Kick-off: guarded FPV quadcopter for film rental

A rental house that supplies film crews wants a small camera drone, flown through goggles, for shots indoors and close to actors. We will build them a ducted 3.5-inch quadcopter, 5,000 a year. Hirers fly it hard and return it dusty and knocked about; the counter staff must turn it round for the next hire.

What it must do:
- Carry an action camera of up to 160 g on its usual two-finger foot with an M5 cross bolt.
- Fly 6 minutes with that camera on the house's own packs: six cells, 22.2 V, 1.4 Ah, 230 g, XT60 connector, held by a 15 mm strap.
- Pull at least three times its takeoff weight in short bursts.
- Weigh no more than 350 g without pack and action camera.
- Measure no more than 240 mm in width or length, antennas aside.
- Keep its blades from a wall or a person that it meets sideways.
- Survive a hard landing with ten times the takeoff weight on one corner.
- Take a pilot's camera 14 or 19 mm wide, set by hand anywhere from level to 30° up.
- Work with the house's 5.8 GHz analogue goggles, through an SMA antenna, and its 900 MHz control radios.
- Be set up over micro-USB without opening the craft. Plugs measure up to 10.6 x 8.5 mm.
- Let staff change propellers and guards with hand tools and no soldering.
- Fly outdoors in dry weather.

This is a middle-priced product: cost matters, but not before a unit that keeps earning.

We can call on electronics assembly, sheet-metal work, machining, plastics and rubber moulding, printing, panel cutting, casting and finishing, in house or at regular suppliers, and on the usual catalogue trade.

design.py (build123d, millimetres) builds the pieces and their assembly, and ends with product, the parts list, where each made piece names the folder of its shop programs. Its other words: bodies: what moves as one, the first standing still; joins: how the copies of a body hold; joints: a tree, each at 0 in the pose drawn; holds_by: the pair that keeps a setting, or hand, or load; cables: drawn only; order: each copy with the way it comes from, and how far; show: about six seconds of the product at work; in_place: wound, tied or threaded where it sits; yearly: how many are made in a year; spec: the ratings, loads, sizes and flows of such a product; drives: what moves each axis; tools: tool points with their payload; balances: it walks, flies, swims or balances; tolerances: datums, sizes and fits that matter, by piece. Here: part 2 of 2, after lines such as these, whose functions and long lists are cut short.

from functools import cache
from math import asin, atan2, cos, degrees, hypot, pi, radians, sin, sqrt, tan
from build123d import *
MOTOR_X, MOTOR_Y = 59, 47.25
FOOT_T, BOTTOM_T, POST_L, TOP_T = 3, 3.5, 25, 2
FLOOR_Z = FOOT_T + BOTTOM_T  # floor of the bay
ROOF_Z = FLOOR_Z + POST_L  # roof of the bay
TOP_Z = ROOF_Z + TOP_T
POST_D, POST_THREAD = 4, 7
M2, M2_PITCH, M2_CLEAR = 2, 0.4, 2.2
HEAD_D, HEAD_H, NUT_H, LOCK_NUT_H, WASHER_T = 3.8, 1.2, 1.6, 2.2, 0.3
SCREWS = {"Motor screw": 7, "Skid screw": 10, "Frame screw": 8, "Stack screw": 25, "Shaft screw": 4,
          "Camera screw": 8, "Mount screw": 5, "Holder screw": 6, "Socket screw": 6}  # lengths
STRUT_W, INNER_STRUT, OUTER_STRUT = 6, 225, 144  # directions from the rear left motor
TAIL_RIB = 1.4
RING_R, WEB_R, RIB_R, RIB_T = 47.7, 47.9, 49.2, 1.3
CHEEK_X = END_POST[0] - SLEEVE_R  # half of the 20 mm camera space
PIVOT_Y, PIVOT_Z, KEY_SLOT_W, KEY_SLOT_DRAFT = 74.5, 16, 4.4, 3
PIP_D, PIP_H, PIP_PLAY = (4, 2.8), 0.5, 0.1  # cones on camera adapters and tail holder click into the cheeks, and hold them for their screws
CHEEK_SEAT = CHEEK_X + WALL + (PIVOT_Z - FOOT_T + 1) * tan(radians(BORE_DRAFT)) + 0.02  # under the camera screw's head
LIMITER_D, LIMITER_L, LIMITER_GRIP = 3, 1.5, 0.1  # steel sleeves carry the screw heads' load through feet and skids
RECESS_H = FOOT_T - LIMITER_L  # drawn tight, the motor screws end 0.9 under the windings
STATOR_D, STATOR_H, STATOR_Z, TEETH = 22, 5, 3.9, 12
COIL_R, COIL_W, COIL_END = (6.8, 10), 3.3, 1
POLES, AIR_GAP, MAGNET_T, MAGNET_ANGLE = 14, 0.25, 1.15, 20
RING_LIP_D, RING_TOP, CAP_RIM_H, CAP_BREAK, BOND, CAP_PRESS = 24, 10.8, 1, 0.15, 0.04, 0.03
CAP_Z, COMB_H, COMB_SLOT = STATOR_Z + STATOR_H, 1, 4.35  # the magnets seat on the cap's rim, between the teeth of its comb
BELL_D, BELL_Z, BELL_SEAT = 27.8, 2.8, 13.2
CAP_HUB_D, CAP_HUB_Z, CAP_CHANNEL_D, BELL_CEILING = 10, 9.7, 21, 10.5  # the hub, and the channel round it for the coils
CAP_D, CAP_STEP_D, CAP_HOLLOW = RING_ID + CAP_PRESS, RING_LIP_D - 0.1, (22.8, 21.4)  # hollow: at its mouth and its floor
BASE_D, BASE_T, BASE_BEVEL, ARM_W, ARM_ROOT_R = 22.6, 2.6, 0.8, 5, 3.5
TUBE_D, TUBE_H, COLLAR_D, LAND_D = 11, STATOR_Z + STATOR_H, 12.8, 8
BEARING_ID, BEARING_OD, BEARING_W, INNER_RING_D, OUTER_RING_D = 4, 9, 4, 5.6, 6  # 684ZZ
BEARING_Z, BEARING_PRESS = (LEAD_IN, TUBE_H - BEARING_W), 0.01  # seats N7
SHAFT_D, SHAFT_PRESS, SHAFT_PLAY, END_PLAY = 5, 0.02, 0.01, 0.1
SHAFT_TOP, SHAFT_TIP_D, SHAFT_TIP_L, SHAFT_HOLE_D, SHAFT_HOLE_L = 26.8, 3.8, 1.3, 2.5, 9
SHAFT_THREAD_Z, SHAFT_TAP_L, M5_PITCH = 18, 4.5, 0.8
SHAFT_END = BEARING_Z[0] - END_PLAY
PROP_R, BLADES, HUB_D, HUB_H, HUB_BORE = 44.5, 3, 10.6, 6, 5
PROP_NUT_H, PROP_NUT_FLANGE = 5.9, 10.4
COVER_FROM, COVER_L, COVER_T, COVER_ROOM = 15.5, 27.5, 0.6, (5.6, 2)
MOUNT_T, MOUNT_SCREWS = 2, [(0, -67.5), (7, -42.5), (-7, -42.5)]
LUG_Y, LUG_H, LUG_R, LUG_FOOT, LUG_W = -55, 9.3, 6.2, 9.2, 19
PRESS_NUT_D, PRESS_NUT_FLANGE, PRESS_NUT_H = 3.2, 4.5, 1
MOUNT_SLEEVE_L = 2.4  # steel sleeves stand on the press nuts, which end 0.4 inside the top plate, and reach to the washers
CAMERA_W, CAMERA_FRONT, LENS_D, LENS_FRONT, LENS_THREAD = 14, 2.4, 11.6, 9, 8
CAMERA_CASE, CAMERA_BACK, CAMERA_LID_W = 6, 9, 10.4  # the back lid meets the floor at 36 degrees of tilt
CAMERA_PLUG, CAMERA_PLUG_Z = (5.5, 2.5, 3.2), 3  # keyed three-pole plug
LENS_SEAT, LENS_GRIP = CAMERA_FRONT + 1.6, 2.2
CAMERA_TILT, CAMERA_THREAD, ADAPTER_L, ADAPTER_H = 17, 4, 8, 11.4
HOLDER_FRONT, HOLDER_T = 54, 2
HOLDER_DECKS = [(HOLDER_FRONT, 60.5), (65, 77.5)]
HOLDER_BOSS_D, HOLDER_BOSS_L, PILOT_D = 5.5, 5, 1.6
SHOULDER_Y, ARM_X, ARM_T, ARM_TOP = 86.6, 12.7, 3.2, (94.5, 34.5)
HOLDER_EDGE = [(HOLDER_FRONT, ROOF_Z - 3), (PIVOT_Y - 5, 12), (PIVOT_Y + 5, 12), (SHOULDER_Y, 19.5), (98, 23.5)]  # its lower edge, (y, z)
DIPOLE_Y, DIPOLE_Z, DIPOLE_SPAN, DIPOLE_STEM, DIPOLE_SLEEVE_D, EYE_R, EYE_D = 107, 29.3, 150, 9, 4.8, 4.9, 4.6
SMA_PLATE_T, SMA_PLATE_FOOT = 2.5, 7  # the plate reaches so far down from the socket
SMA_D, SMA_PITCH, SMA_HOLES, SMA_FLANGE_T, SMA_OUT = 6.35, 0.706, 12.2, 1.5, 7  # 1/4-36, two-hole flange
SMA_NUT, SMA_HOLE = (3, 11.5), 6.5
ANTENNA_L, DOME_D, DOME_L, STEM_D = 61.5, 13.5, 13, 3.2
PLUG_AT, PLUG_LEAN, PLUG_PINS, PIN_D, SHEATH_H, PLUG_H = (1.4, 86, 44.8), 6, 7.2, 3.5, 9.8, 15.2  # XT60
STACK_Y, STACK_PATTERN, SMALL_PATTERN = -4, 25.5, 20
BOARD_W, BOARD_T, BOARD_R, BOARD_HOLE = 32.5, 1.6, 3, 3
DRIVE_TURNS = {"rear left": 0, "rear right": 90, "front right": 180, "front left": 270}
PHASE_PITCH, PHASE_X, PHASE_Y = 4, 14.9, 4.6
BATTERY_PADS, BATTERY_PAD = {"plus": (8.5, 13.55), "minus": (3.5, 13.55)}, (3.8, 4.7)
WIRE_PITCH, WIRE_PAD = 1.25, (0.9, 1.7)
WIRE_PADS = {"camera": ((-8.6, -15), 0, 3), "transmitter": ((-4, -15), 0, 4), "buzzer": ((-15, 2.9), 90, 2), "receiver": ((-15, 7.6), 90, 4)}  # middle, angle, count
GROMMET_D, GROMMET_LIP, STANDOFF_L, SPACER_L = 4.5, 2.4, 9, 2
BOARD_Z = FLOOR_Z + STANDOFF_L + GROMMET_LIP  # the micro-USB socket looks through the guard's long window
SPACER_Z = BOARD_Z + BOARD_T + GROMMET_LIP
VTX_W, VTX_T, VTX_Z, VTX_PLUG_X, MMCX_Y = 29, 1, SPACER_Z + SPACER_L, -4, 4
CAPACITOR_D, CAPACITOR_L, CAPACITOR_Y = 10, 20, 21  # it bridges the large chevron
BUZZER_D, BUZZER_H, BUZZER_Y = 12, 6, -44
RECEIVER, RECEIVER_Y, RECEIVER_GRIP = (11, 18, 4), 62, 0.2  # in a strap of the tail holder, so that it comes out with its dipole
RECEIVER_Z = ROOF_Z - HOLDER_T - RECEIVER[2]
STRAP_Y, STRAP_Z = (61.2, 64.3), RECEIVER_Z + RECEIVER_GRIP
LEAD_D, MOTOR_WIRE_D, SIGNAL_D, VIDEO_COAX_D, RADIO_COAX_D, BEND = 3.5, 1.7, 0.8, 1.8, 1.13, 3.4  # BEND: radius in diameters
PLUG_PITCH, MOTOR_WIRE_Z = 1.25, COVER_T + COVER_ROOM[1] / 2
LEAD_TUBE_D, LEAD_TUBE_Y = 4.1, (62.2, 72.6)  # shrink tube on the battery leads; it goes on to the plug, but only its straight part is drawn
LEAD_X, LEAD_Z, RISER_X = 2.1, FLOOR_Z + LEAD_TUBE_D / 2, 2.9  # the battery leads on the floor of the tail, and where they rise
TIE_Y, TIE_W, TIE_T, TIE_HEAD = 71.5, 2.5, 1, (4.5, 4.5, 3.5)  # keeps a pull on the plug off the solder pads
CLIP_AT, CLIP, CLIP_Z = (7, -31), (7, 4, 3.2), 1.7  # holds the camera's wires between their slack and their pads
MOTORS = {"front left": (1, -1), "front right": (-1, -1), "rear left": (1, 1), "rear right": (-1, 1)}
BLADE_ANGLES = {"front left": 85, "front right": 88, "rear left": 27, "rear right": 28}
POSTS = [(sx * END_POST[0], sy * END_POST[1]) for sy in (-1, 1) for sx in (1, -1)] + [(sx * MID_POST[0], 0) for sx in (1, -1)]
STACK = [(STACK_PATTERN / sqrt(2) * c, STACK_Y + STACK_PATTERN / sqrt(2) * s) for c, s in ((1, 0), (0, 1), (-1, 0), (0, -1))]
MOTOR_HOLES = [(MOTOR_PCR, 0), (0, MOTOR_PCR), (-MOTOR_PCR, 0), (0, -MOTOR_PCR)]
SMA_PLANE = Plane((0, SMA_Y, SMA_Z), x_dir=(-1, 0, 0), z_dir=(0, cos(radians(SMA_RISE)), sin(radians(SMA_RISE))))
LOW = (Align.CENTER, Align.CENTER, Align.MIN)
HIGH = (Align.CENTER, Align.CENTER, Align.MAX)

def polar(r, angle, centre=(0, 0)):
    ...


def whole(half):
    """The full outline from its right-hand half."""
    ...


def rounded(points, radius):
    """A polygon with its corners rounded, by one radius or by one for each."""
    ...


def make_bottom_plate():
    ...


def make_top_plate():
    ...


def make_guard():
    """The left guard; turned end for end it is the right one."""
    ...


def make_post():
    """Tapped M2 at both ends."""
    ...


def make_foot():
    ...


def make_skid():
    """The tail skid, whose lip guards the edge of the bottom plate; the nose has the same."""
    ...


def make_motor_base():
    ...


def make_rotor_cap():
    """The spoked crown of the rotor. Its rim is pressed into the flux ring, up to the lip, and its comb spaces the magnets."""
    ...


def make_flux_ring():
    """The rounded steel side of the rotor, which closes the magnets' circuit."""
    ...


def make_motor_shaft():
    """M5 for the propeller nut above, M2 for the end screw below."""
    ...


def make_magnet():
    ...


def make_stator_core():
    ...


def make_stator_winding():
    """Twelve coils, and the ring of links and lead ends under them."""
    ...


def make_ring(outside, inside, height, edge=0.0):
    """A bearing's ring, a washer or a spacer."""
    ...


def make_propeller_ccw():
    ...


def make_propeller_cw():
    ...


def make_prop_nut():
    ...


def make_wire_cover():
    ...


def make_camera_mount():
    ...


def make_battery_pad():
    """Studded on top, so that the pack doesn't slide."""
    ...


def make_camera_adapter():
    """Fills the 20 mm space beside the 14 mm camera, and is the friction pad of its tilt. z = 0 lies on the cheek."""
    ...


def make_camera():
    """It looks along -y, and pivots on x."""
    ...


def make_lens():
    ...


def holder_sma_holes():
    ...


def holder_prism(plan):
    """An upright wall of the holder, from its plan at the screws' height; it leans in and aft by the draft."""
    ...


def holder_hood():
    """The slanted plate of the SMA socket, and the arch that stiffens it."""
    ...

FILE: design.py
def make_antenna_holder():
    """It lies between the guards under the top plate. Its slanted plate takes the SMA socket, its closed eyes the dipole, its strap the receiver."""
    inner, outer, end = CHEEK_X - HOLDER_T, ARM_X + ARM_T, DIPOLE_Y + 2 * EYE_R
    wall = holder_prism([(inner, 0), (CHEEK_X, 0), (CHEEK_X, SHOULDER_Y), (outer, SHOULDER_Y), (outer, end),
                         (ARM_X, end), (ARM_X, SHOULDER_Y + HOLDER_T), (inner, SHOULDER_Y + HOLDER_T)])
    with BuildPart() as holder:
        with BuildSketch(Plane.YZ):
            Polygon(*HOLDER_EDGE, (DIPOLE_Y, DIPOLE_Z - EYE_R), (DIPOLE_Y, DIPOLE_Z + EYE_R), ARM_TOP, (SHOULDER_Y, ROOF_Z), (HOLDER_FRONT, ROOF_Z), align=None)
            with Locations((DIPOLE_Y, DIPOLE_Z)):
                Circle(EYE_R)
                Circle(EYE_D / 2, mode=Mode.SUBTRACT)
        extrude(amount=2 * outer)
        add(wall, mode=Mode.INTERSECT)
        with BuildSketch(Plane.YZ.offset(CHEEK_X - HOLDER_BOSS_L)):
            with Locations((PIVOT_Y, PIVOT_Z)):
                Circle(HOLDER_BOSS_D / 2)
            with Locations((PIVOT_Y, ROOF_Z)):
                Rectangle(HOLDER_BOSS_D + 0.4, 1, align=(Align.CENTER, Align.MAX))
            make_hull()
        extrude(amount=HOLDER_BOSS_L - 1)
        add(holder_prism([(0, 0), (CHEEK_X - HOLDER_BOSS_L + 0.2, 0), (CHEEK_X - HOLDER_BOSS_L + 0.2, end), (0, end)]), mode=Mode.SUBTRACT)
        with Locations(Plane((CHEEK_X, PIVOT_Y, PIVOT_Z), z_dir=(1, 0, 0))):
            Cone(PIP_D[0] / 2, PIP_D[1] / 2, PIP_H, align=LOW)
            Cylinder(PIP_D[0] / 2, PIP_H, align=HIGH)
            Hole(PILOT_D / 2, HOLDER_BOSS_L)
        with BuildSketch(Plane.XZ.offset(-STRAP_Y[0])):
            side, low, high = (RECEIVER[0] - RECEIVER_GRIP) / 2, STRAP_Z - HOLDER_T, STRAP_Z + 2.5
            Polygon((0, low), (inner + 0.5, low), (inner + 0.5, high), (side + 0.1, high), (side, STRAP_Z), (0, STRAP_Z), align=None)
        extrude(amount=STRAP_Y[0] - STRAP_Y[1])
        mirror(about=Plane.YZ)
        for y0, y1 in HOLDER_DECKS:
            with Locations((0, (y0 + y1) / 2, ROOF_Z)):
                Box(2 * inner, y1 - y0, HOLDER_T, align=HIGH)
        add(holder_hood())
        add(holder_sma_holes(), mode=Mode.SUBTRACT)
    return holder.part


def turned(profile):
    """A round bought part, from its (radius, z) outline."""
    with BuildPart() as part:
        with BuildSketch(Plane.XZ):
            Polygon(*profile, align=None)
        revolve()
    return part.part


def make_sma_socket():
    """z = 0 is the outer face of the holder's plate."""
    with BuildPart() as socket:
        with BuildSketch(Plane.XY.offset(-SMA_PLATE_T)):
            SlotCenterToCenter(SMA_HOLES, 5.4)
            with GridLocations(SMA_HOLES, 0, 2, 1):
                Circle(M2_CLEAR / 2, mode=Mode.SUBTRACT)
        extrude(amount=-SMA_FLANGE_T)
        add(turned([(0, -9), (1.3, -9), (1.3, -5.5), (2, -5.5), (2, -SMA_PLATE_T), (SMA_D / 2, -SMA_PLATE_T), (SMA_D / 2, SMA_OUT), (0, SMA_OUT)]))
    return socket.part


def make_sma_nut():
    z0, z1 = SMA_NUT
    with BuildPart() as nut:
        with BuildSketch(Plane.XY.offset(z0 + 2.2)):
            RegularPolygon(4, 6, major_radius=False)
        extrude(amount=z1 - z0 - 2.2)
        add(turned([(0, z0 + 2.2), (4, z0 + 2.2), (4.7, z0 + 2.6), (4.7, z1 - 0.4), (4, z1), (0, z1)]), mode=Mode.INTERSECT)
        with Locations((0, 0, z0)):
            Cylinder(3.9, 2.2, align=LOW)
            Cylinder(SMA_D / 2, SMA_OUT - z0, align=LOW, mode=Mode.SUBTRACT)
    return nut.part


def make_video_antenna():
    z0, cap, stem = SMA_NUT[1], ANTENNA_L - DOME_L, STEM_D / 2
    with BuildPart() as antenna:
        with BuildSketch(Plane.XZ) as side:
            Polygon((0, z0), (3.2, z0), (3.2, z0 + 7), (2.7, z0 + 9), (2.8, z0 + 11.5), (2.3, z0 + 13), (2.3, z0 + 17.5), (stem, z0 + 17.7), (stem, cap - 1.5),
                    (3, cap - 0.3), (DOME_D / 2, cap), (DOME_D / 2, ANTENNA_L), (0, ANTENNA_L), align=None)
            fillet(side.vertices().group_by(Axis.X)[-1], 1.8)
        revolve()
    return antenna.part


def make_dipole():
    tip, sleeve = DIPOLE_SPAN / 2, DIPOLE_SLEEVE_D / 2
    with BuildPart() as dipole:
        with BuildSketch():
            Polygon((0, 0), (tip, 0), (tip, 0.7), (tip - 1.2, 1.7), (tip - 10.5, 1.7), (tip - 11, 0.85), (22.5, 0.85),
                    (22.5, sleeve), (ARM_X, sleeve), (ARM_X, 3), (5, 3.9), (0, 3.9), align=None)
            mirror(about=Plane.YZ)
        revolve(axis=Axis.X)
        with Locations(Plane.XZ):
            Cone(3.1, 2.3, DIPOLE_STEM, align=LOW)
    return dipole.part


def plug_outline(grow, corner=0.5):
    """The XT60 section, with the two cut corners that key it."""
    w, d = 7.75 + grow, 4 + grow
    return rounded([(w, -d), (w, d), (2.6 - w, d), (-w, d - 2.6), (-w, 2.6 - d), (2.6 - w, -d)], corner)


def plug_latches():
    """The plug's two tabs, which lie in notches of the sheath."""
    with BuildPart() as latches:
        with BuildSketch(Plane.XZ.offset(3.9), Plane.XZ.offset(-3.9)):
            Trapezoid(5, 1, 45, rotation=180, align=(Align.CENTER, Align.MIN))
        extrude(amount=0.45, both=True)
    return latches.part


def make_plug():
    with BuildPart() as plug:
        extrude(plug_outline(0), PLUG_H)
        extrude(plug_outline(0.35), 1.2)
        add(plug_latches())
        extrude(Plane.XY.offset(PLUG_H - 8) * plug_outline(-0.7), 8, mode=Mode.SUBTRACT)
        with BuildSketch(Plane.XZ.offset(4), Plane.XZ.offset(-4)):
            with Locations((1, 3.2)):
                Rectangle(11, 2.4)
        extrude(amount=0.3, both=True, mode=Mode.SUBTRACT)
        with GridLocations(PLUG_PINS, 0, 2, 1):
            Hole(PIN_D / 2)
    return plug.part


def make_plug_pin():
    with BuildPart() as pin:
        Cylinder(PIN_D / 2, PLUG_H - 1, align=LOW)
        fillet(pin.edges().sort_by(Axis.Z)[-1], 0.6)
        with Locations((0, 0, PLUG_H - 1)):
            Hole(0.9, 4)
            Box(0.5, 4, 4, align=HIGH, mode=Mode.SUBTRACT)
    return pin.part


def make_plug_sheath():
    with BuildPart() as sheath:
        extrude(plug_outline(0.3, 1.3), SHEATH_H)
        fillet(sheath.faces().sort_by(Axis.Z)[0].edges(), 1.2)
        with Locations((0, 0, SHEATH_H)):
            add(plug_latches(), mode=Mode.SUBTRACT)
        with BuildSketch(Plane.XZ.offset(4.3), Plane.XZ.offset(-4.3)):
            with Locations((1, 4)), GridLocations(0, 2.4, 1, 3):
                SlotOverall(10, 1.1)
        extrude(amount=0.35, both=True, mode=Mode.SUBTRACT)
        with GridLocations(PLUG_PINS, 0, 2, 1):
            Hole(LEAD_D / 2 + 0.3)
    return sheath.part


def make_main_board():
    """Flight controller and four motor drives on one board."""
    with BuildPart() as board:
        with BuildSketch():
            RectangleRounded(BOARD_W, BOARD_W, BOARD_R)
        extrude(amount=BOARD_T)
        with GridLocations(STACK_PATTERN, STACK_PATTERN, 2, 2):
            Hole(BOARD_HOLE / 2)
    return board.part


def make_grommet():
    bore, lip, neck = M2 / 2 + 0.05, GROMMET_D / 2, BOARD_HOLE / 2
    return turned([(bore, -GROMMET_LIP), (lip - 0.3, -GROMMET_LIP), (lip, -GROMMET_LIP + 0.3), (lip, 0), (neck, 0), (neck, BOARD_T), (lip, BOARD_T),
                   (lip, BOARD_T + GROMMET_LIP - 0.3), (lip - 0.3, BOARD_T + GROMMET_LIP), (bore, BOARD_T + GROMMET_LIP)])


def make_transmitter():
    # Its board, shield can, converter coil, plug and MMCX socket
    with BuildPart() as transmitter:
        with BuildSketch():
            RectangleRounded(VTX_W, VTX_W, 2)
        extrude(amount=VTX_T)
        with GridLocations(STACK_PATTERN, STACK_PATTERN, 2, 2):
            Hole(M2_CLEAR / 2)
        with GridLocations(SMALL_PATTERN - 0.4, SMALL_PATTERN - 0.4, 2, 2):
            Hole(1.2)
        for x, y, size in ((0, 0, (14, 14, 2)), (-11, 2, (4, 4, 2)), (-11, -4, (3, 3, 1)),
                           (VTX_PLUG_X, 2.25 - VTX_W / 2, (6, 4.5, 2.9)), (VTX_W / 2 - 2.5, MMCX_Y, (5, 3.6, 3.4))):
            with Locations((x, y, VTX_T)):
                Box(*size, align=LOW)
    return transmitter.part


def make_receiver():
    with BuildPart() as receiver:
        Box(*RECEIVER, align=LOW)
        fillet(receiver.edges().filter_by(Axis.Y), 1.2)
    return receiver.part


def make_capacitor():
    r = CAPACITOR_D / 2
    return turned([(0, 0), (r - 0.5, 0), (r, 0.5), (r, 1.6), (r - 0.5, 2.2), (r, 2.8), (r, CAPACITOR_L - 0.5), (r - 0.5, CAPACITOR_L), (0, CAPACITOR_L)])


def make_buzzer():
    r = BUZZER_D / 2
    return turned([(1, 0), (r - 0.4, 0), (r, 0.4), (r, BUZZER_H), (0, BUZZER_H), (0, 1.5), (1, 1.5)])


def make_button_screw(length):
    """M2 button head with a 1.5 mm socket."""
    with BuildPart() as screw:
        with BuildSketch(Plane.XZ):
            with BuildLine():
                Polyline((1, HEAD_H), (0, HEAD_H), (0, -length), (M2 / 2 - 0.2, -length), (M2 / 2, 0.2 - length), (M2 / 2, 0), (HEAD_D / 2, 0), (HEAD_D / 2, 0.25))
                RadiusArc((HEAD_D / 2, 0.25), (1, HEAD_H), -1.6)
            make_face()
        revolve()
        with BuildSketch(Plane.XY.offset(HEAD_H)):
            RegularPolygon(0.75, 6, major_radius=False)
        extrude(amount=-0.9, mode=Mode.SUBTRACT)
    return screw.part


def make_nut(height):
    """An M2 nut, or a standoff."""
    with BuildPart() as nut:
        with BuildSketch():
            RegularPolygon(2, 6, major_radius=False)
        extrude(amount=height)
        add(turned([(M2 / 2, 0), (2, 0), (2.4, 0.25), (2.4, height - 0.25), (2, height), (M2 / 2, height)]), mode=Mode.INTERSECT)
    return nut.part


def make_lock_nut():
    """M2, with its nylon ring."""
    with BuildPart() as nut:
        add(make_nut(NUT_H))
        add(turned([(M2 / 2, NUT_H), (1.9, NUT_H), (1.9, LOCK_NUT_H - 0.3), (1.6, LOCK_NUT_H), (M2 / 2, LOCK_NUT_H)]))
    return nut.part


def make_lead_tie():
    """Drawn tight round the battery leads and the rib between the tail windows."""
    r = LEAD_TUBE_D / 2 + 0.02
    rise, reach, top = LEAD_Z - FOOT_T, LEAD_X - TAIL_RIB, LEAD_Z + r
    flank = atan2(rise, reach) - asin(r / hypot(rise, reach))
    loop = rounded(whole([(TAIL_RIB, FOOT_T), (TAIL_RIB + (top - FOOT_T) / tan(flank), top)]), [0, r, r, 0])
    band = offset(loop, TIE_T) - loop
    with BuildPart() as tie:
        extrude(Plane.XZ * band, TIE_W / 2, both=True)
        with Locations((0, 0, top)):
            Box(*TIE_HEAD, align=LOW)
    return tie.part


def make_lead_clip():
    """Its tongue presses the camera's three wires on its base."""
    with BuildPart() as clip:
        Box(*CLIP, align=LOW)
        fillet(clip.edges().filter_by(Axis.Y).group_by(Axis.Z)[-1], 0.8)
        with Locations((1, 0, CLIP_Z)):
            Box(CLIP[0], CLIP[1], SIGNAL_D, mode=Mode.SUBTRACT)
    return clip.part


def make_press_nut():
    """Its knurled shank is pressed into the top plate from below."""
    return turned([(M2 / 2, -PRESS_NUT_H), (PRESS_NUT_FLANGE / 2, -PRESS_NUT_H), (PRESS_NUT_FLANGE / 2, 0),
                   (PRESS_NUT_D / 2 + 0.02, 0), (PRESS_NUT_D / 2 + 0.02, 1.2), (PRESS_NUT_D / 2 - 0.3, 1.6), (M2 / 2, 1.6)])


def motor_place(name):
    sx, sy = MOTORS[name]
    return Pos(sx * MOTOR_X, sy * MOTOR_Y, FLOOR_Z)


def lead_angle(name):
    """The direction of a motor's inner strut."""
    sx, sy = MOTORS[name]
    return degrees(atan2(sy * sin(radians(INNER_STRUT)), sx * cos(radians(INNER_STRUT))))


STACK_PLACE = Pos(0, STACK_Y) * Rot(Z=45)
CAMERA_PLACE = Pos(0, -PIVOT_Y, PIVOT_Z) * Rot(X=-CAMERA_TILT)
PLUG_PLACE = Pos(PLUG_AT) * Rot(Y=PLUG_LEAN)
SMA_PLACE = SMA_PLANE.location
FLIP = Rot(X=180)

if __name__ == "__main__":
    guard, post, foot, skid, cover, adapter = make_guard(), make_post(), make_foot(), make_skid(), make_wire_cover(), make_camera_adapter()
    base, core, winding = make_motor_base(), make_stator_core(), make_stator_winding()
    bell, flux_ring, magnet, shaft = make_rotor_cap(), make_flux_ring(), make_magnet(), make_motor_shaft()
    outer_ring, inner_ring = make_ring(BEARING_OD, OUTER_RING_D, BEARING_W, 0.15), make_ring(INNER_RING_D, BEARING_ID, BEARING_W, 0.15)
    washer, spacer, grommet = make_ring(5, M2_CLEAR, WASHER_T), make_ring(4, M2_CLEAR, SPACER_L), make_grommet()
    nut, lock_nut, press_nut, limiter = make_nut(NUT_H), make_lock_nut(), make_press_nut(), make_ring(LIMITER_D, M2 + 0.1, LIMITER_L)
    mount_sleeve, lead_tube = make_ring(LIMITER_D, M2 + 0.1, MOUNT_SLEEVE_L), make_ring(LEAD_TUBE_D, LEAD_D + 0.1, LEAD_TUBE_Y[1] - LEAD_TUBE_Y[0])
    ccw, cw, prop_nut, pin, standoff = make_propeller_ccw(), make_propeller_cw(), make_prop_nut(), make_plug_pin(), make_nut(STANDOFF_L)
    screw = {length: make_button_screw(length) for length in set(SCREWS.values())}
    motors = [motor_place(name) for name in MOTORS]
    rotors = [motor_place(name) * Rot(Z=BLADE_ANGLES[name]) for name in MOTORS]
    ends = [Rot(Z=180), Rot()]
    sides = [Rot(Y=90), Rot(Y=-90)]

    assembly = Compound(children=[
        Pos(0, 0, FOOT_T) * make_bottom_plate(),  # Bottom plate-1
        Pos(0, 0, ROOF_Z) * make_top_plate(),  # Top plate-1
        *[Rot(Z=angle) * guard for angle in (0, 180)],  # Guard
        *[Pos(x, y, FLOOR_Z) * post for x, y in POSTS],  # Post
        *[Pos(sx * MOTOR_X, sy * MOTOR_Y) * Rot(Z=0 if sx == sy else 90) * foot for sx, sy in MOTORS.values()],  # Foot
        *[end * skid for end in ends],  # Skid
        *[place * base for place in motors],  # Motor base
        *[place * Pos(0, 0, STATOR_Z) * core for place in motors],  # Stator core
        *[place * Pos(0, 0, STATOR_Z) * winding for place in motors],  # Stator winding
        *[place * Pos(0, 0, z) * outer_ring for place in motors for z in BEARING_Z],  # Bearing outer ring
        *[place * Pos(0, 0, z) * inner_ring for place in motors for z in BEARING_Z],  # Bearing inner ring
        *[place * bell for place in rotors],  # Rotor cap
        *[place * flux_ring for place in rotors],  # Rotor flux ring
        *[place * Rot(Z=k * 360 / POLES) * Pos(0, 0, STATOR_Z) * magnet for place in rotors for k in range(POLES)],  # Rotor magnet
        *[place * shaft for place in rotors],  # Motor shaft
        *[place * Pos(0, 0, SHAFT_END - WASHER_T) * washer for place in rotors],  # Shaft washer
        *[place * Pos(0, 0, SHAFT_END - WASHER_T) * FLIP * screw[SCREWS["Shaft screw"]] for place in rotors],  # Shaft screw
        *[rotors[k] * Pos(0, 0, BELL_SEAT) * ccw for k in (0, 3)],  # Propeller CCW
        *[rotors[k] * Pos(0, 0, BELL_SEAT) * cw for k in (1, 2)],  # Propeller CW
        *[place * Pos(0, 0, BELL_SEAT + HUB_H) * prop_nut for place in rotors],  # Propeller nut
        *[place * Pos(x, y, RECESS_H - FLOOR_Z) * limiter for place in motors for x, y in MOTOR_HOLES],  # Screw sleeve
        *[Pos(x, y, RECESS_H) * limiter for x, y in POSTS[:4]],  # Screw sleeve
        *[place * Pos(x, y, RECESS_H - FLOOR_Z) * FLIP * screw[SCREWS["Motor screw"]] for place in motors for x, y in MOTOR_HOLES],  # Motor screw
        *[motor_place(name) * Rot(Z=lead_angle(name)) * Pos(COVER_FROM, 0, MOTOR_WIRE_Z) * cover for name in MOTORS],  # Wire cover
        *[Pos(x, y, RECESS_H) * FLIP * screw[SCREWS["Skid screw"]] for x, y in POSTS[:4]],  # Skid screw
        *[Pos(x, y, FOOT_T) * FLIP * screw[SCREWS["Frame screw"]] for x, y in POSTS[4:]],  # Frame screw
        *[Pos(x, y, TOP_Z) * screw[SCREWS["Frame screw"]] for x, y in POSTS],  # Frame screw
        *[Pos(x, y, FOOT_T) * FLIP * screw[SCREWS["Stack screw"]] for x, y in STACK],  # Stack screw
        *[Pos(x, y, FLOOR_Z) * Rot(Z=30) * standoff for x, y in STACK],  # Standoff
        *[Pos(x, y, BOARD_Z) * grommet for x, y in STACK],  # Grommet
        STACK_PLACE * Pos(0, 0, BOARD_Z) * make_main_board(),  # Main board-1
        *[Pos(x, y, SPACER_Z) * spacer for x, y in STACK],  # Spacer
        STACK_PLACE * Pos(0, 0, VTX_Z) * make_transmitter(),  # Video transmitter-1
        *[Pos(x, y, VTX_Z + VTX_T) * Rot(Z=30) * lock_nut for x, y in STACK],  # Stack nut
        Pos(0, RECEIVER_Y, RECEIVER_Z) * make_receiver(),  # Receiver-1
        Pos(0, CAPACITOR_Y, FLOOR_Z + CAPACITOR_D / 2) * Rot(X=-90) * make_capacitor(),  # Capacitor-1
        Pos(0, BUZZER_Y, FLOOR_Z) * make_buzzer(),  # Buzzer-1
        Pos(0, TIE_Y) * make_lead_tie(),  # Cable tie-1
        *[Pos(side * LEAD_X, LEAD_TUBE_Y[0], LEAD_Z) * Rot(X=-90) * lead_tube for side in (1, -1)],  # Lead tube
        Pos(*CLIP_AT, FLOOR_Z) * make_lead_clip(),  # Cable clip-1
        CAMERA_PLACE * make_camera(),  # Camera-1
        CAMERA_PLACE * make_lens(),  # Lens-1
        *[CAMERA_PLACE * Rot(X=90) * side * Pos(0, 0, CHEEK_X) * FLIP * adapter for side in sides],  # Camera adapter
        *[Pos(0, -PIVOT_Y, PIVOT_Z) * side * Pos(0, 0, CHEEK_SEAT) * screw[SCREWS["Camera screw"]] for side in sides],  # Camera screw
        Pos(0, 0, TOP_Z) * make_camera_mount(),  # Action camera mount-1
        *[Pos(x, y, TOP_Z + MOUNT_T - MOUNT_SLEEVE_L) * mount_sleeve for x, y in MOUNT_SCREWS],  # Mount sleeve
        *[Pos(x, y, TOP_Z + MOUNT_T) * washer for x, y in MOUNT_SCREWS],  # Mount washer
        *[Pos(x, y, TOP_Z + MOUNT_T + WASHER_T) * screw[SCREWS["Mount screw"]] for x, y in MOUNT_SCREWS],  # Mount screw
        *[Pos(x, y, ROOF_Z) * press_nut for x, y in MOUNT_SCREWS],  # Press nut
        Pos(0, 0, TOP_Z) * make_battery_pad(),  # Battery pad-1
        make_antenna_holder(),  # Antenna holder-1
        *[Pos(0, PIVOT_Y, PIVOT_Z) * side * Pos(0, 0, CHEEK_SEAT) * screw[SCREWS["Holder screw"]] for side in sides],  # Holder screw
        SMA_PLACE * make_sma_socket(),  # SMA socket-1
        *[SMA_PLACE * Pos(side * SMA_HOLES / 2, 0) * screw[SCREWS["Socket screw"]] for side in (1, -1)],  # Socket screw
        *[SMA_PLACE * Pos(side * SMA_HOLES / 2, 0, -SMA_PLATE_T - SMA_FLANGE_T - NUT_H) * Rot(Z=30) * nut for side in (1, -1)],  # Socket nut
        SMA_PLACE * make_sma_nut(),  # Antenna nut-1
        SMA_PLACE * make_video_antenna(),  # Video antenna-1
        Pos(0, DIPOLE_Y, DIPOLE_Z) * make_dipole(),  # Control antenna-1
        PLUG_PLACE * make_plug_sheath(),  # Plug sheath-1
        PLUG_PLACE * Pos(0, 0, SHEATH_H) * make_plug(),  # Battery plug-1
        *[PLUG_PLACE * Pos(side * PLUG_PINS / 2, 0, SHEATH_H) * pin for side in (1, -1)],  # Plug pin
    ])


def copies(name, *numbers):
    return [f"{name}-{n}" for n in numbers]


def every(name, count, first=1):
    return copies(name, *range(first, first + count))


def made(folder, material, finish, **more):
    return {"folder": folder, "material": material, "finish": finish, **more}


def bought(name, material, finish, grams, **more):
    return {"bought": name, "material": material, "finish": finish, "grams": grams, **more}


def thread(male, d, pitch, z0, z1):
    return {"male": male, "d": d, "pitch": pitch, "from": [0, 0, z0], "to": [0, 0, z1]}


def lens_thread(male):
    return {"male": male, "d": LENS_THREAD, "pitch": 0.5, "from": [0, -LENS_SEAT, 0], "to": [0, LENS_GRIP - LENS_SEAT, 0]}


def button(name, finish="stainless steel", pitch=M2_PITCH, kind="thread locked"):
    length = SCREWS[name]
    return bought(f"button head screw M2x{length}, {kind}", "steel", finish, round(0.07 + 0.02 * length, 2), threads=[thread(True, M2, pitch, 0, -length)])


def rotor_copies(k):
    propeller = ("Propeller CCW-1", "Propeller CW-1", "Propeller CW-2", "Propeller CCW-2")[k - 1]
    return [*(f"{name}-{k}" for name in ("Rotor cap", "Rotor flux ring", "Motor shaft", "Shaft washer", "Shaft screw", "Propeller nut")), propeller,
            *every("Rotor magnet", POLES, (k - 1) * POLES + 1), *every("Bearing inner ring", 2, 2 * k - 1)]


def motor_joins(k):
    return [[f"Stator core-{k}", f"Motor base-{k}", "glue"], [f"Rotor flux ring-{k}", f"Rotor cap-{k}", "press"], [f"Motor shaft-{k}", f"Rotor cap-{k}", "press"],
            [f"Wire cover-{k}", "Bottom plate-1", "glue"], *([sleeve, f"Foot-{k}", "press"] for sleeve in every("Screw sleeve", 4, 4 * k - 3)),
            *([ring, f"Motor base-{k}", "press"] for ring in every("Bearing outer ring", 2, 2 * k - 1)),
            *([magnet, f"Rotor flux ring-{k}", "glue"] for magnet in every("Rotor magnet", POLES, (k - 1) * POLES + 1))]


UP, DOWN = [0, 0, 1], [0, 0, -1]


def put(names, way=None, travel=40):
    names = [names] if isinstance(names, str) else names
    return {"put": names, "from": list(way), "travel": travel} if way else {"put": names}


def motor_steps(k):
    # Each bell is then spun, and trimmed to grade G6.3 with putty in the cap's channel; the putty is left out
    bearing = lambda n: [f"Bearing outer ring-{n}", f"Bearing inner ring-{n}"]
    rotor = [put(f"Rotor cap-{k}"), put(f"Motor shaft-{k}", DOWN), put(f"Rotor flux ring-{k}", UP), put(every("Rotor magnet", POLES, (k - 1) * POLES + 1), DOWN)]
    motor = [put(f"Motor base-{k}"), put(bearing(2 * k - 1), DOWN), put(bearing(2 * k), UP), put([f"Stator core-{k}", f"Stator winding-{k}"], UP),
             put(f"@bell {k}", UP), put(f"Shaft washer-{k}", DOWN), put(f"Shaft screw-{k}", DOWN)]
    return [{"group": f"bell {k}", "steps": rotor}, {"group": f"motor {k}", "steps": motor}]


def cable(d, finish, corners, first="frame"):
    """A wire through its corners, each bent to BEND diameters."""
    points = [Vector(p) for p in corners]
    ways = [(b - a).normalized() for a, b in zip(points, points[1:])]
    stations = [(points[0], ways[0])]
    for point, before, after in zip(points[1:], ways, ways[1:]):
        reach = BEND * d * tan(radians(before.get_angle(after) / 2))
        stations += [(point - before * reach, before), (point + after * reach, after)] if reach > 0.2 else [(point, (before + after).normalized())]
    stations.append((points[-1], ways[-1]))
    return {"d": d, "finish": finish, "through": [["frame" if k else first, [round(c, 2) for c in p], [round(c, 3) for c in w]] for k, (p, w) in enumerate(stations)]}


def on(place, x, y, z):
    return (place * Pos(x, y, z)).position


def motor_wires(name):
    """From the winding along the inner strut, through the cover and the guard's notch, and up through the board."""
    strut, board, r = motor_place(name) * Rot(Z=lead_angle(name)), STACK_PLACE * Rot(Z=DRIVE_TURNS[name]), MOTOR_WIRE_D / 2
    notch = RING_R + 2.6
    turn = (strut.inverse() * board * Pos(PHASE_X, PHASE_Y)).position - (notch, 0, 0)
    for k in (-1, 0, 1):
        across, hole = k * MOTOR_WIRE_D, (PHASE_X, PHASE_Y - k * PHASE_PITCH)
        bends = BASE_D / 2 + 1, notch - across * tan(atan2(turn.Y, turn.X) / 2)
        yield cable(MOTOR_WIRE_D, "black rubber", [on(strut, COIL_R[0] + 1, across, STATOR_Z - COIL_END - r), *(on(strut, x, across, MOTOR_WIRE_Z) for x in bends),
                                                   on(board, *hole, FLOOR_Z + MOTOR_WIRE_Z), on(board, *hole, BOARD_Z)])


def from_pad(group, k, run):
    """The start of a signal wire: on its pad, and straight out over the board's edge."""
    (x, y), angle, count = WIRE_PADS[group]
    along, z = (k - (count - 1) / 2) * WIRE_PITCH, BOARD_Z + BOARD_T + SIGNAL_D / 2
    out = 1 + run / max(abs(x), abs(y))
    return [on(STACK_PLACE, *((x * scale, y + along) if angle else (x + along, y * scale)), z) for scale in (1, out)]

def signal_wires():
    # Their ways inside the bay
    red, black, yellow, white = "#c8281e rubber", "black rubber", "#e8c020 rubber", "white rubber"
    for k, colour in enumerate((red, black, yellow)):
        x = (k - 1) * PLUG_PITCH
        slack, clipped = (x + 3, -46, 24), [(CLIP_AT[0] + x, CLIP_AT[1] + y, FLOOR_Z + CLIP_Z) for y in (-4.5, 4.5)]
        yield cable(SIGNAL_D, colour, [*(on(CAMERA_PLACE, x, CAMERA_BACK + y, CAMERA_PLUG_Z) for y in (CAMERA_PLUG[1], 7)), slack, *clipped,
                                       *from_pad("camera", k, 4.5)[::-1]], "camera")
    for k, colour in enumerate((red, black)):
        x, z = 1.5 - 3 * k, FLOOR_Z + BUZZER_H + SIGNAL_D / 2
        yield cable(SIGNAL_D, colour, [*from_pad("buzzer", k, 3.5), (x - 6, -29, 18), (x, BUZZER_Y + 5, z), (x, BUZZER_Y, z)])
    for k, colour in enumerate((red, black, yellow, white)):
        along, high, middle = (k - 1.5) * PLUG_PITCH, VTX_Z + VTX_T + 1.5, RECEIVER_Z + RECEIVER[2] / 2
        yield cable(SIGNAL_D, colour, [*from_pad("transmitter", k, 5), *(on(STACK_PLACE, VTX_PLUG_X + along, -VTX_W / 2 - out, high) for out in (5.5, 0))])
        yield cable(SIGNAL_D, colour, [*from_pad("receiver", k, 4), (-23.5, STACK_Y, high - 2 - along), (-8, 32, high - along), (along, 45, middle), (along, RECEIVER_Y - RECEIVER[1] / 2, middle)])


def power_leads():
    # Over the capacitor, through the tie on the floor, and up through the holder and the top plate's notch
    for side, pole, colour in ((1, "plus", "#d0281e rubber"), (-1, "minus", "black rubber")):
        (x, y), z, pin = BATTERY_PADS[pole], BOARD_Z + BOARD_T + LEAD_D / 2, side * PLUG_PINS / 2
        pad, clear = on(STACK_PLACE, x, y, z), on(STACK_PLACE, *polar(8.5 - 2 * side, 62, (x, y)), z)
        yield cable(LEAD_D, colour, [pad, clear, (side * LEAD_X - 1.5, 41, z), (side * LEAD_X, 58, LEAD_Z), (side * LEAD_X, 84.5, LEAD_Z),
                                     (side * RISER_X, 84.5, ROOF_Z - 6), on(PLUG_PLACE, pin, 0, -4), on(PLUG_PLACE, pin, 0, SHEATH_H)])
        leg, top = FLOOR_Z + CAPACITOR_D / 2, BOARD_Z + BOARD_T + SIGNAL_D / 2
        yield cable(SIGNAL_D, colour, [(side * 2.5, CAPACITOR_Y, leg), (side * 2.5, CAPACITOR_Y - 3, leg), *(on(STACK_PLACE, x - 1.5, y + out, top) for out in (6.5, 1.5))])


def antenna_leads():
    # Their ways inside the bay
    high, middle, stem = VTX_Z + VTX_T + 1.7, RECEIVER_Z + RECEIVER[2] / 2, DIPOLE_Y - DIPOLE_STEM
    under = on(SMA_PLACE, 0, 0, -27.5)
    yield cable(VIDEO_COAX_D, "black plastic", [*(on(STACK_PLACE, VTX_W / 2 + out, MMCX_Y, high) for out in (0, 4)), (4, 38, high), (0, 50, under.Z), under, on(SMA_PLACE, 0, 0, -9)])
    yield cable(RADIO_COAX_D, "black plastic", [*((3, RECEIVER_Y + RECEIVER[1] / 2 + out, middle) for out in (0, 4)), (0, 81, RECEIVER_Z), (0, 88, RECEIVER_Z),
                                                (0, stem - 4.5, DIPOLE_Z), (0, stem, DIPOLE_Z)])


SMA_WAY, TOP_RPM = SMA_PLANE.z_dir, 34000
STATOR = "wound stator 2205, 12 teeth, 2300 rpm/V, 22.2 V 500 W, sensorless"
XT60 = "XT60H male plug 60 A with sheath"
ANTENNA = "5.8 GHz circular polarised antenna, 60 mm, SMA"
CAMERA = "analogue FPV camera 14 mm, 1200 lines, 5 V 0.6 W, with M8 lens 2.1 mm"
CARBON, WHITE, BLACK, ANODISED = "#3a3b3e plastic", "#f2f2f0 plastic", "#242426 plastic", "#1e1e21 anodised aluminium"

product = {
    "name": "Guarded 3.5-inch FPV quadcopter (drone)",
    "yearly": 5000,
    "pieces": {
        "Bottom plate": made("bottom_plate", "carbon fibre laminate", CARBON),  # woven, cut with the fibres at 45 degrees to the nose
        "Top plate": made("top_plate", "phenolic laminate", CARBON),
        "Guard": made("guard", "PC", "#5e5650 plastic"),  # smoked, and translucent where it is thin
        "Post": made("post", "aluminium 6061-T6", ANODISED, threads=[thread(False, M2, M2_PITCH, 0, POST_THREAD), thread(False, M2, M2_PITCH, POST_L, POST_L - POST_THREAD)]),
        "Foot": made("foot", "TPU", WHITE),
        "Skid": made("skid", "TPU", WHITE),
        "Motor base": made("motor_base", "aluminium 6061-T6", ANODISED,
                           threads=[{"male": False, "d": M2, "pitch": M2_PITCH, "from": [x, y, 0], "to": [x, y, BASE_T]} for x, y in MOTOR_HOLES]),
        "Rotor cap": made("rotor_cap", "aluminium 7075-T6", "#c0161c anodised aluminium"),
        "Rotor flux ring": made("flux_ring", "free-cutting steel 11SMnPb30", "#2c2c30 paint"),
        "Motor shaft": made("motor_shaft", "stainless steel 420", "stainless steel",
                            threads=[thread(True, SHAFT_D, M5_PITCH, SHAFT_TOP - SHAFT_TIP_L, SHAFT_THREAD_Z), thread(False, M2, M2_PITCH, SHAFT_END, SHAFT_END + SHAFT_TAP_L)]),
        "Propeller CCW": made("propeller_ccw", "PC", "#94958f clear"),
        "Propeller CW": made("propeller_cw", "PC", "#94958f clear"),
        "Wire cover": made("wire_cover", "PVC", "black plastic"),
        "Action camera mount": made("camera_mount", "TPU", BLACK),
        "Camera adapter": made("camera_adapter", "TPU", BLACK),
        "Antenna holder": made("antenna_holder", "TPU", WHITE),
        "Battery pad": made("battery_pad", "rubber EPDM", "black rubber"),
        "Main board": made("main_board", "FR4", "black"),
        "Stator core": bought(STATOR, "electrical steel", "steel", 5.7),
        "Stator winding": bought(STATOR, "copper", "copper", 3),
        "Rotor magnet": bought("arc magnet N52H, 5 x 4.2 x 1.15", "neodymium", "nickel", 0.17),  # north and south inward by turns
        "Bearing outer ring": {"bought": "BEARING 684"},  # with the balls and shields; pressed in with retaining compound
        "Bearing inner ring": {"bought": "BEARING 684"},
        "Shaft washer": {"bought": "ISO7089 M2"},
        "Mount washer": {"bought": "ISO7089 M2"},
        "Propeller nut": bought("flanged nylon-insert lock nut M5", "aluminium", ANODISED, 0.65, threads=[thread(False, SHAFT_D, M5_PITCH, 0, PROP_NUT_H)]),
        **{name: button(name) for name in ("Shaft screw", "Stack screw")},
        "Motor screw": button("Motor screw", "#3c3c3e paint", kind="black zinc-nickel, thread locked"),
        **{name: button(name, kind="with a nylon patch") for name in ("Frame screw", "Skid screw", "Camera screw", "Mount screw", "Socket screw")},
        "Holder screw": button("Holder screw", pitch=-0.8, kind="thread-forming"),
        "Stack nut": {"bought": "ISO10511 M2"},
        "Socket nut": {"bought": "ISO4032 M2", "finish": "#1668a8 paint"},
        "Press nut": bought("knurled press nut M2", "stainless steel", "stainless steel", 0.15, threads=[thread(False, M2, M2_PITCH, -PRESS_NUT_H, 1.6)]),
        "Grommet": bought("silicone damping grommet M2 for a 3 mm hole", "silicone", "#c83030 plastic", 0.07),
        "Standoff": bought("hexagon standoff M2 x 9, tapped through", "aluminium", ANODISED, 0.27, threads=[thread(False, M2, M2_PITCH, 0, STANDOFF_L)]),
        "Spacer": bought("nylon spacer 2.2 x 4 x 2", "PA6", "black plastic", 0.02),
        "Screw sleeve": bought("spacer sleeve 2.1 x 3 x 1.5", "stainless steel", "stainless steel", 0.04),
        "Mount sleeve": bought("spacer sleeve 2.1 x 3 x 2.4", "stainless steel", "stainless steel", 0.07),
        "Cable tie": bought("cable tie 2.5 mm, 80 N, cut off flush", "PA6", "black plastic", 0.15),
        "Lead tube": bought("thin-wall shrink tube for a 3.5 mm lead", "PVC", "black plastic", 0.04),
        "Cable clip": bought("self-adhesive cable clip for three thin wires", "PA6", "black plastic", 0.1),
        "Video transmitter": bought("5.8 GHz video transmitter, 25 to 600 mW, 5 V 2.9 W, MMCX", "FR4", "#17568c plastic", 4),
        "Receiver": bought("900 MHz radio receiver in shrink sleeve, 5 V 0.3 W", "FR4", "black plastic", 0.8),
        "Capacitor": bought("low-ESR electrolytic capacitor 470 uF 35 V, 10 x 20", "aluminium", "#1d2a24 plastic", 2.3),
        "Buzzer": bought("active buzzer 12 mm, 5 V 0.15 W", "PBT", "#3a3d42 plastic", 1.2),
        "Camera": bought(CAMERA, "ABS", "black plastic", 2,
                         threads=[{"male": False, "d": M2, "pitch": M2_PITCH, "from": [s * CAMERA_W / 2, 0, 0], "to": [s * (CAMERA_W / 2 - CAMERA_THREAD), 0, 0]}
                                  for s in (1, -1)] + [lens_thread(False)]),
        "Lens": bought(CAMERA, "glass", "#2c2428 paint", 1.5, threads=[lens_thread(True)]),
        "SMA socket": bought("flanged SMA socket on an MMCX pigtail", "brass", "gold", 3, threads=[thread(True, SMA_D, SMA_PITCH, SMA_OUT, 0)]),
        "Antenna nut": bought(ANTENNA, "brass", "gold", 2.3, threads=[thread(False, SMA_D, SMA_PITCH, SMA_NUT[0], SMA_OUT)]),
        "Video antenna": bought(ANTENNA, "ABS", "#303034 plastic", 2.7),
        "Control antenna": bought("900 MHz T dipole antenna with U.FL lead", "PVC", "black plastic", 3.4),
        "Battery plug": bought(XT60, "PA6", "#f7b41e plastic", 1.3),
        "Plug sheath": bought(XT60, "PA6", "#55585e plastic", 0.7),
        "Plug pin": bought(XT60, "brass", "gold", 1),
    },
    "bodies": {"frame": [], **{f"{name} rotor": rotor_copies(k) for k, name in enumerate(MOTORS, 1)},
               "camera": ["Camera-1", "Lens-1", *every("Camera adapter", 2), *every("Camera screw", 2)]},
    # What is glued to the plates is held by tape or by silicone, and can be peeled off
    "joins": [*(join for k in range(1, 5) for join in motor_joins(k)),
              *([nut, "Top plate-1", "press"] for nut in every("Press nut", 3)),
              *([sleeve, "Action camera mount-1", "press"] for sleeve in every("Mount sleeve", 3)),
              *(["Cable tie-1", tube, "tie"] for tube in every("Lead tube", 2)),
              *([sleeve, f"Skid-{1 + k // 2}", "press"] for k, sleeve in enumerate(every("Screw sleeve", 4, 17))),
              *([adapter, "Camera-1", "press"] for adapter in every("Camera adapter", 2)),
              ["Battery pad-1", "Top plate-1", "glue"], ["Receiver-1", "Antenna holder-1", "press"],
              ["Buzzer-1", "Bottom plate-1", "glue"], ["Capacitor-1", "Bottom plate-1", "glue"],
              ["Cable clip-1", "Bottom plate-1", "glue"], ["Cable tie-1", "Bottom plate-1", "tie"], ["Control antenna-1", "Antenna holder-1", "press"]],
    "joints": [*({"name": f"{name} rotor", "type": "hinge", "on": "frame", "moves": f"{name} rotor",
                  "at": [sx * MOTOR_X, sy * MOTOR_Y, FLOOR_Z + TUBE_H / 2], "axis": [0, 0, -sx * sy]} for name, (sx, sy) in MOTORS.items()),
               {"name": "camera tilt", "type": "hinge", "on": "frame", "moves": "camera", "at": [0, -PIVOT_Y, PIVOT_Z], "axis": [-1, 0, 0],
                "range": [-31 - CAMERA_TILT, 36 - CAMERA_TILT], "holds_by": ["Camera adapter-1", "Guard-1"]}],  # from floor to floor; 0 to 35 in use
    # 2300 rpm/V gives 4.2 mN m/A. With this propeller: 0.04 N m at 10 A lifts 330 g; full throttle is 0.1 N m at 25 A and 34,000 rpm, and lifts about 850 g.
    "drives": [{"joint": f"{name} rotor", "by": [f"Stator core-{k}", f"Rotor flux ring-{k}"],
                "rated": 0.04, "peak": 0.1, "speed": TOP_RPM * 6} for k, name in enumerate(MOTORS, 1)],
    "tolerances": {"Rotor cap": {"features": [{"at": [0, 0, (CAP_HUB_Z + BELL_SEAT) / 2], "size": "JS7"}, {"at": [CAP_D / 2, 0, CAP_Z + CAP_RIM_H / 2], "size": "js7"}]},
                   "Rotor flux ring": {"features": [{"at": [0, 0, CAP_Z], "size": "JS7"}]},
                   "Motor shaft": {"features": [{"at": [(SHAFT_D + SHAFT_PRESS) / 2, 0, (CAP_HUB_Z + BELL_SEAT) / 2], "size": "js6"}]},
                   "Motor base": {"features": [{"at": [0, 0, z + BEARING_W / 2], "size": "JS7"} for z in BEARING_Z]}},
    # The action camera tilts 0 to 40 degrees on its own bolt. It, the battery and its straps are the pilot's.
    "tools": [{"on": "Action camera mount-1", "at": [0, LUG_Y, TOP_Z + LUG_H], "payload_kg": 0.16}],
    "balances": True,
    # Rails. Battery 22.2 V: six-cell pack on the XT60 plug, 36 A lasting, 100 A in bursts, through the shunt to the four bridges.
    #   5 V 3 A: step-down converter on the main board, for transmitter, camera and buzzer. 10 V 0.1 A: regulator, for the gate drivers.
    #   4.5 V 0.2 A: by diodes from 5 V or from USB, for the receiver and the 3.3 V regulator of the controllers, the overlay and the inertial sensor.
    # Each motor: its own bridge of six 40 V 1.8 milliohm transistors, three motor wires; it is braked by the bridge and its angle is read from the back voltage.
    # Camera: 5 V, ground and video, to the text overlay. Video transmitter: 5 V, ground, video and control; coaxial lead to the SMA socket.
    # Receiver: 4.5 V, ground and a serial pair; coaxial lead to the dipole. Its arming channel, or a lost link, stops the drives. None starts while USB is sensed; in flight USB is ignored. Buzzer: 5 V and a switched return.
    "cables": [*power_leads(), *(wire for name in MOTORS for wire in motor_wires(name)), *signal_wires(), *antenna_leads()],
    # The boards need the air that the rotors draw through the guards' vents: at 4 m/s, the main board's 2.5 W in a hover keep it about 25 C over the air.
    # Loads at full throttle: a rotor's thrust, and battery and action camera at five times their weight.
    "spec": {"grams": 310, "size": [217, None, None], "volts": 22.2, "watts": 253, "run_hours": 0.1, "use": "outdoor", "rpm": TOP_RPM,
             "loads": [{"on": "Motor base-1", "newtons": 8.5, "way": UP}, {"on": "Battery pad-1", "newtons": 12, "way": DOWN},
                       {"on": "Action camera mount-1", "newtons": 8, "way": DOWN}]},
    "order": [
        *(step for k in range(1, 5) for step in motor_steps(k)),
        {"group": "board", "steps": [put("Main board-1"), put(every("Grommet", 4), UP)]},
        # The dipole's soft arms are threaded through the eyes from between them. Its plug is pressed on the receiver here, on the bench.
        {"group": "tail", "steps": [put("Antenna holder-1"), put("SMA socket-1", -SMA_WAY, 12), put(every("Socket screw", 2), SMA_WAY), put(every("Socket nut", 2), -SMA_WAY, 4),
                                    {"put": ["Control antenna-1"], "in_place": "threaded"}, put("Receiver-1", [0, -1, 0], 25)]},
        {"group": "nose", "steps": [put(["Camera-1", "Lens-1"]), put("Camera adapter-1", [1, 0, 0], 10), put("Camera adapter-2", [-1, 0, 0], 10)]},
        {"group": "deck", "steps": [put("Top plate-1"), put(every("Press nut", 3), DOWN), put("Action camera mount-1", UP),
                                    put(every("Mount sleeve", 3), UP), put(every("Mount washer", 3), UP), put(every("Mount screw", 3), UP),
                                    put("Battery pad-1", UP)]},
        put("Bottom plate-1"),
        put(every("Stack screw", 4), DOWN), put(every("Standoff", 4), UP),
        put([f"@motor {k}" for k in range(1, 5)], UP), put(every("Foot", 4), DOWN), put(every("Screw sleeve", 16), DOWN), put(every("Motor screw", 16), DOWN),
        # The motor wires, left long, are threaded through covers and board, drawn up as it is lowered, and cut and soldered from above like all the others.
        put(every("Wire cover", 4), UP), put("@board", UP), put(["Capacitor-1", "Buzzer-1", "Cable clip-1"], UP),
        # The tubes are slid on the battery leads and shrunk before these are tied down.
        *(put(tube, UP) for tube in every("Lead tube", 2)),
        {"put": ["Cable tie-1"], "in_place": "tied"},
        put(every("Spacer", 4), UP), put("Video transmitter-1", UP), put(every("Stack nut", 4), UP),
        put(every("Post", 6), UP), put(every("Frame screw", 2), DOWN), put(every("Skid", 2), DOWN), put(every("Screw sleeve", 4, 17), DOWN), put(every("Skid screw", 4), DOWN),
        put(every("Guard", 2), UP),
        # Nose and tail click into the cheeks. The tail comes down over the bare ends of the battery leads; the plug is soldered to these afterwards.
        put("@nose", UP), put("@tail", UP),
        *(put(f"{name}-{n}", [side, 0, 0], 14) for name in ("Camera screw", "Holder screw") for n, side in ((1, 1), (2, -1))),
        put(["Battery plug-1", "Plug sheath-1", *every("Plug pin", 2)], UP),
        {"put": ["@deck"], "path": [[0, 0, 4], [0, -20, 0], [0, 0, 50]]}, put(every("Frame screw", 6, 3), UP),
        put(["Video antenna-1", "Antenna nut-1"], SMA_WAY),
        put([*every("Propeller CCW", 2), *every("Propeller CW", 2)], UP), put(every("Propeller nut", 4), UP),
    ],
    "show": [{"move": {"camera tilt": -CAMERA_TILT}, "seconds": 0.7}, {"move": {"camera tilt": 35 - CAMERA_TILT}, "seconds": 0.8},
             {"move": {f"{name} rotor": 720 for name in MOTORS}, "seconds": 1.5},
             {"move": {f"{name} rotor": 4320 for name in MOTORS}, "seconds": 3, "steady": True}],
}
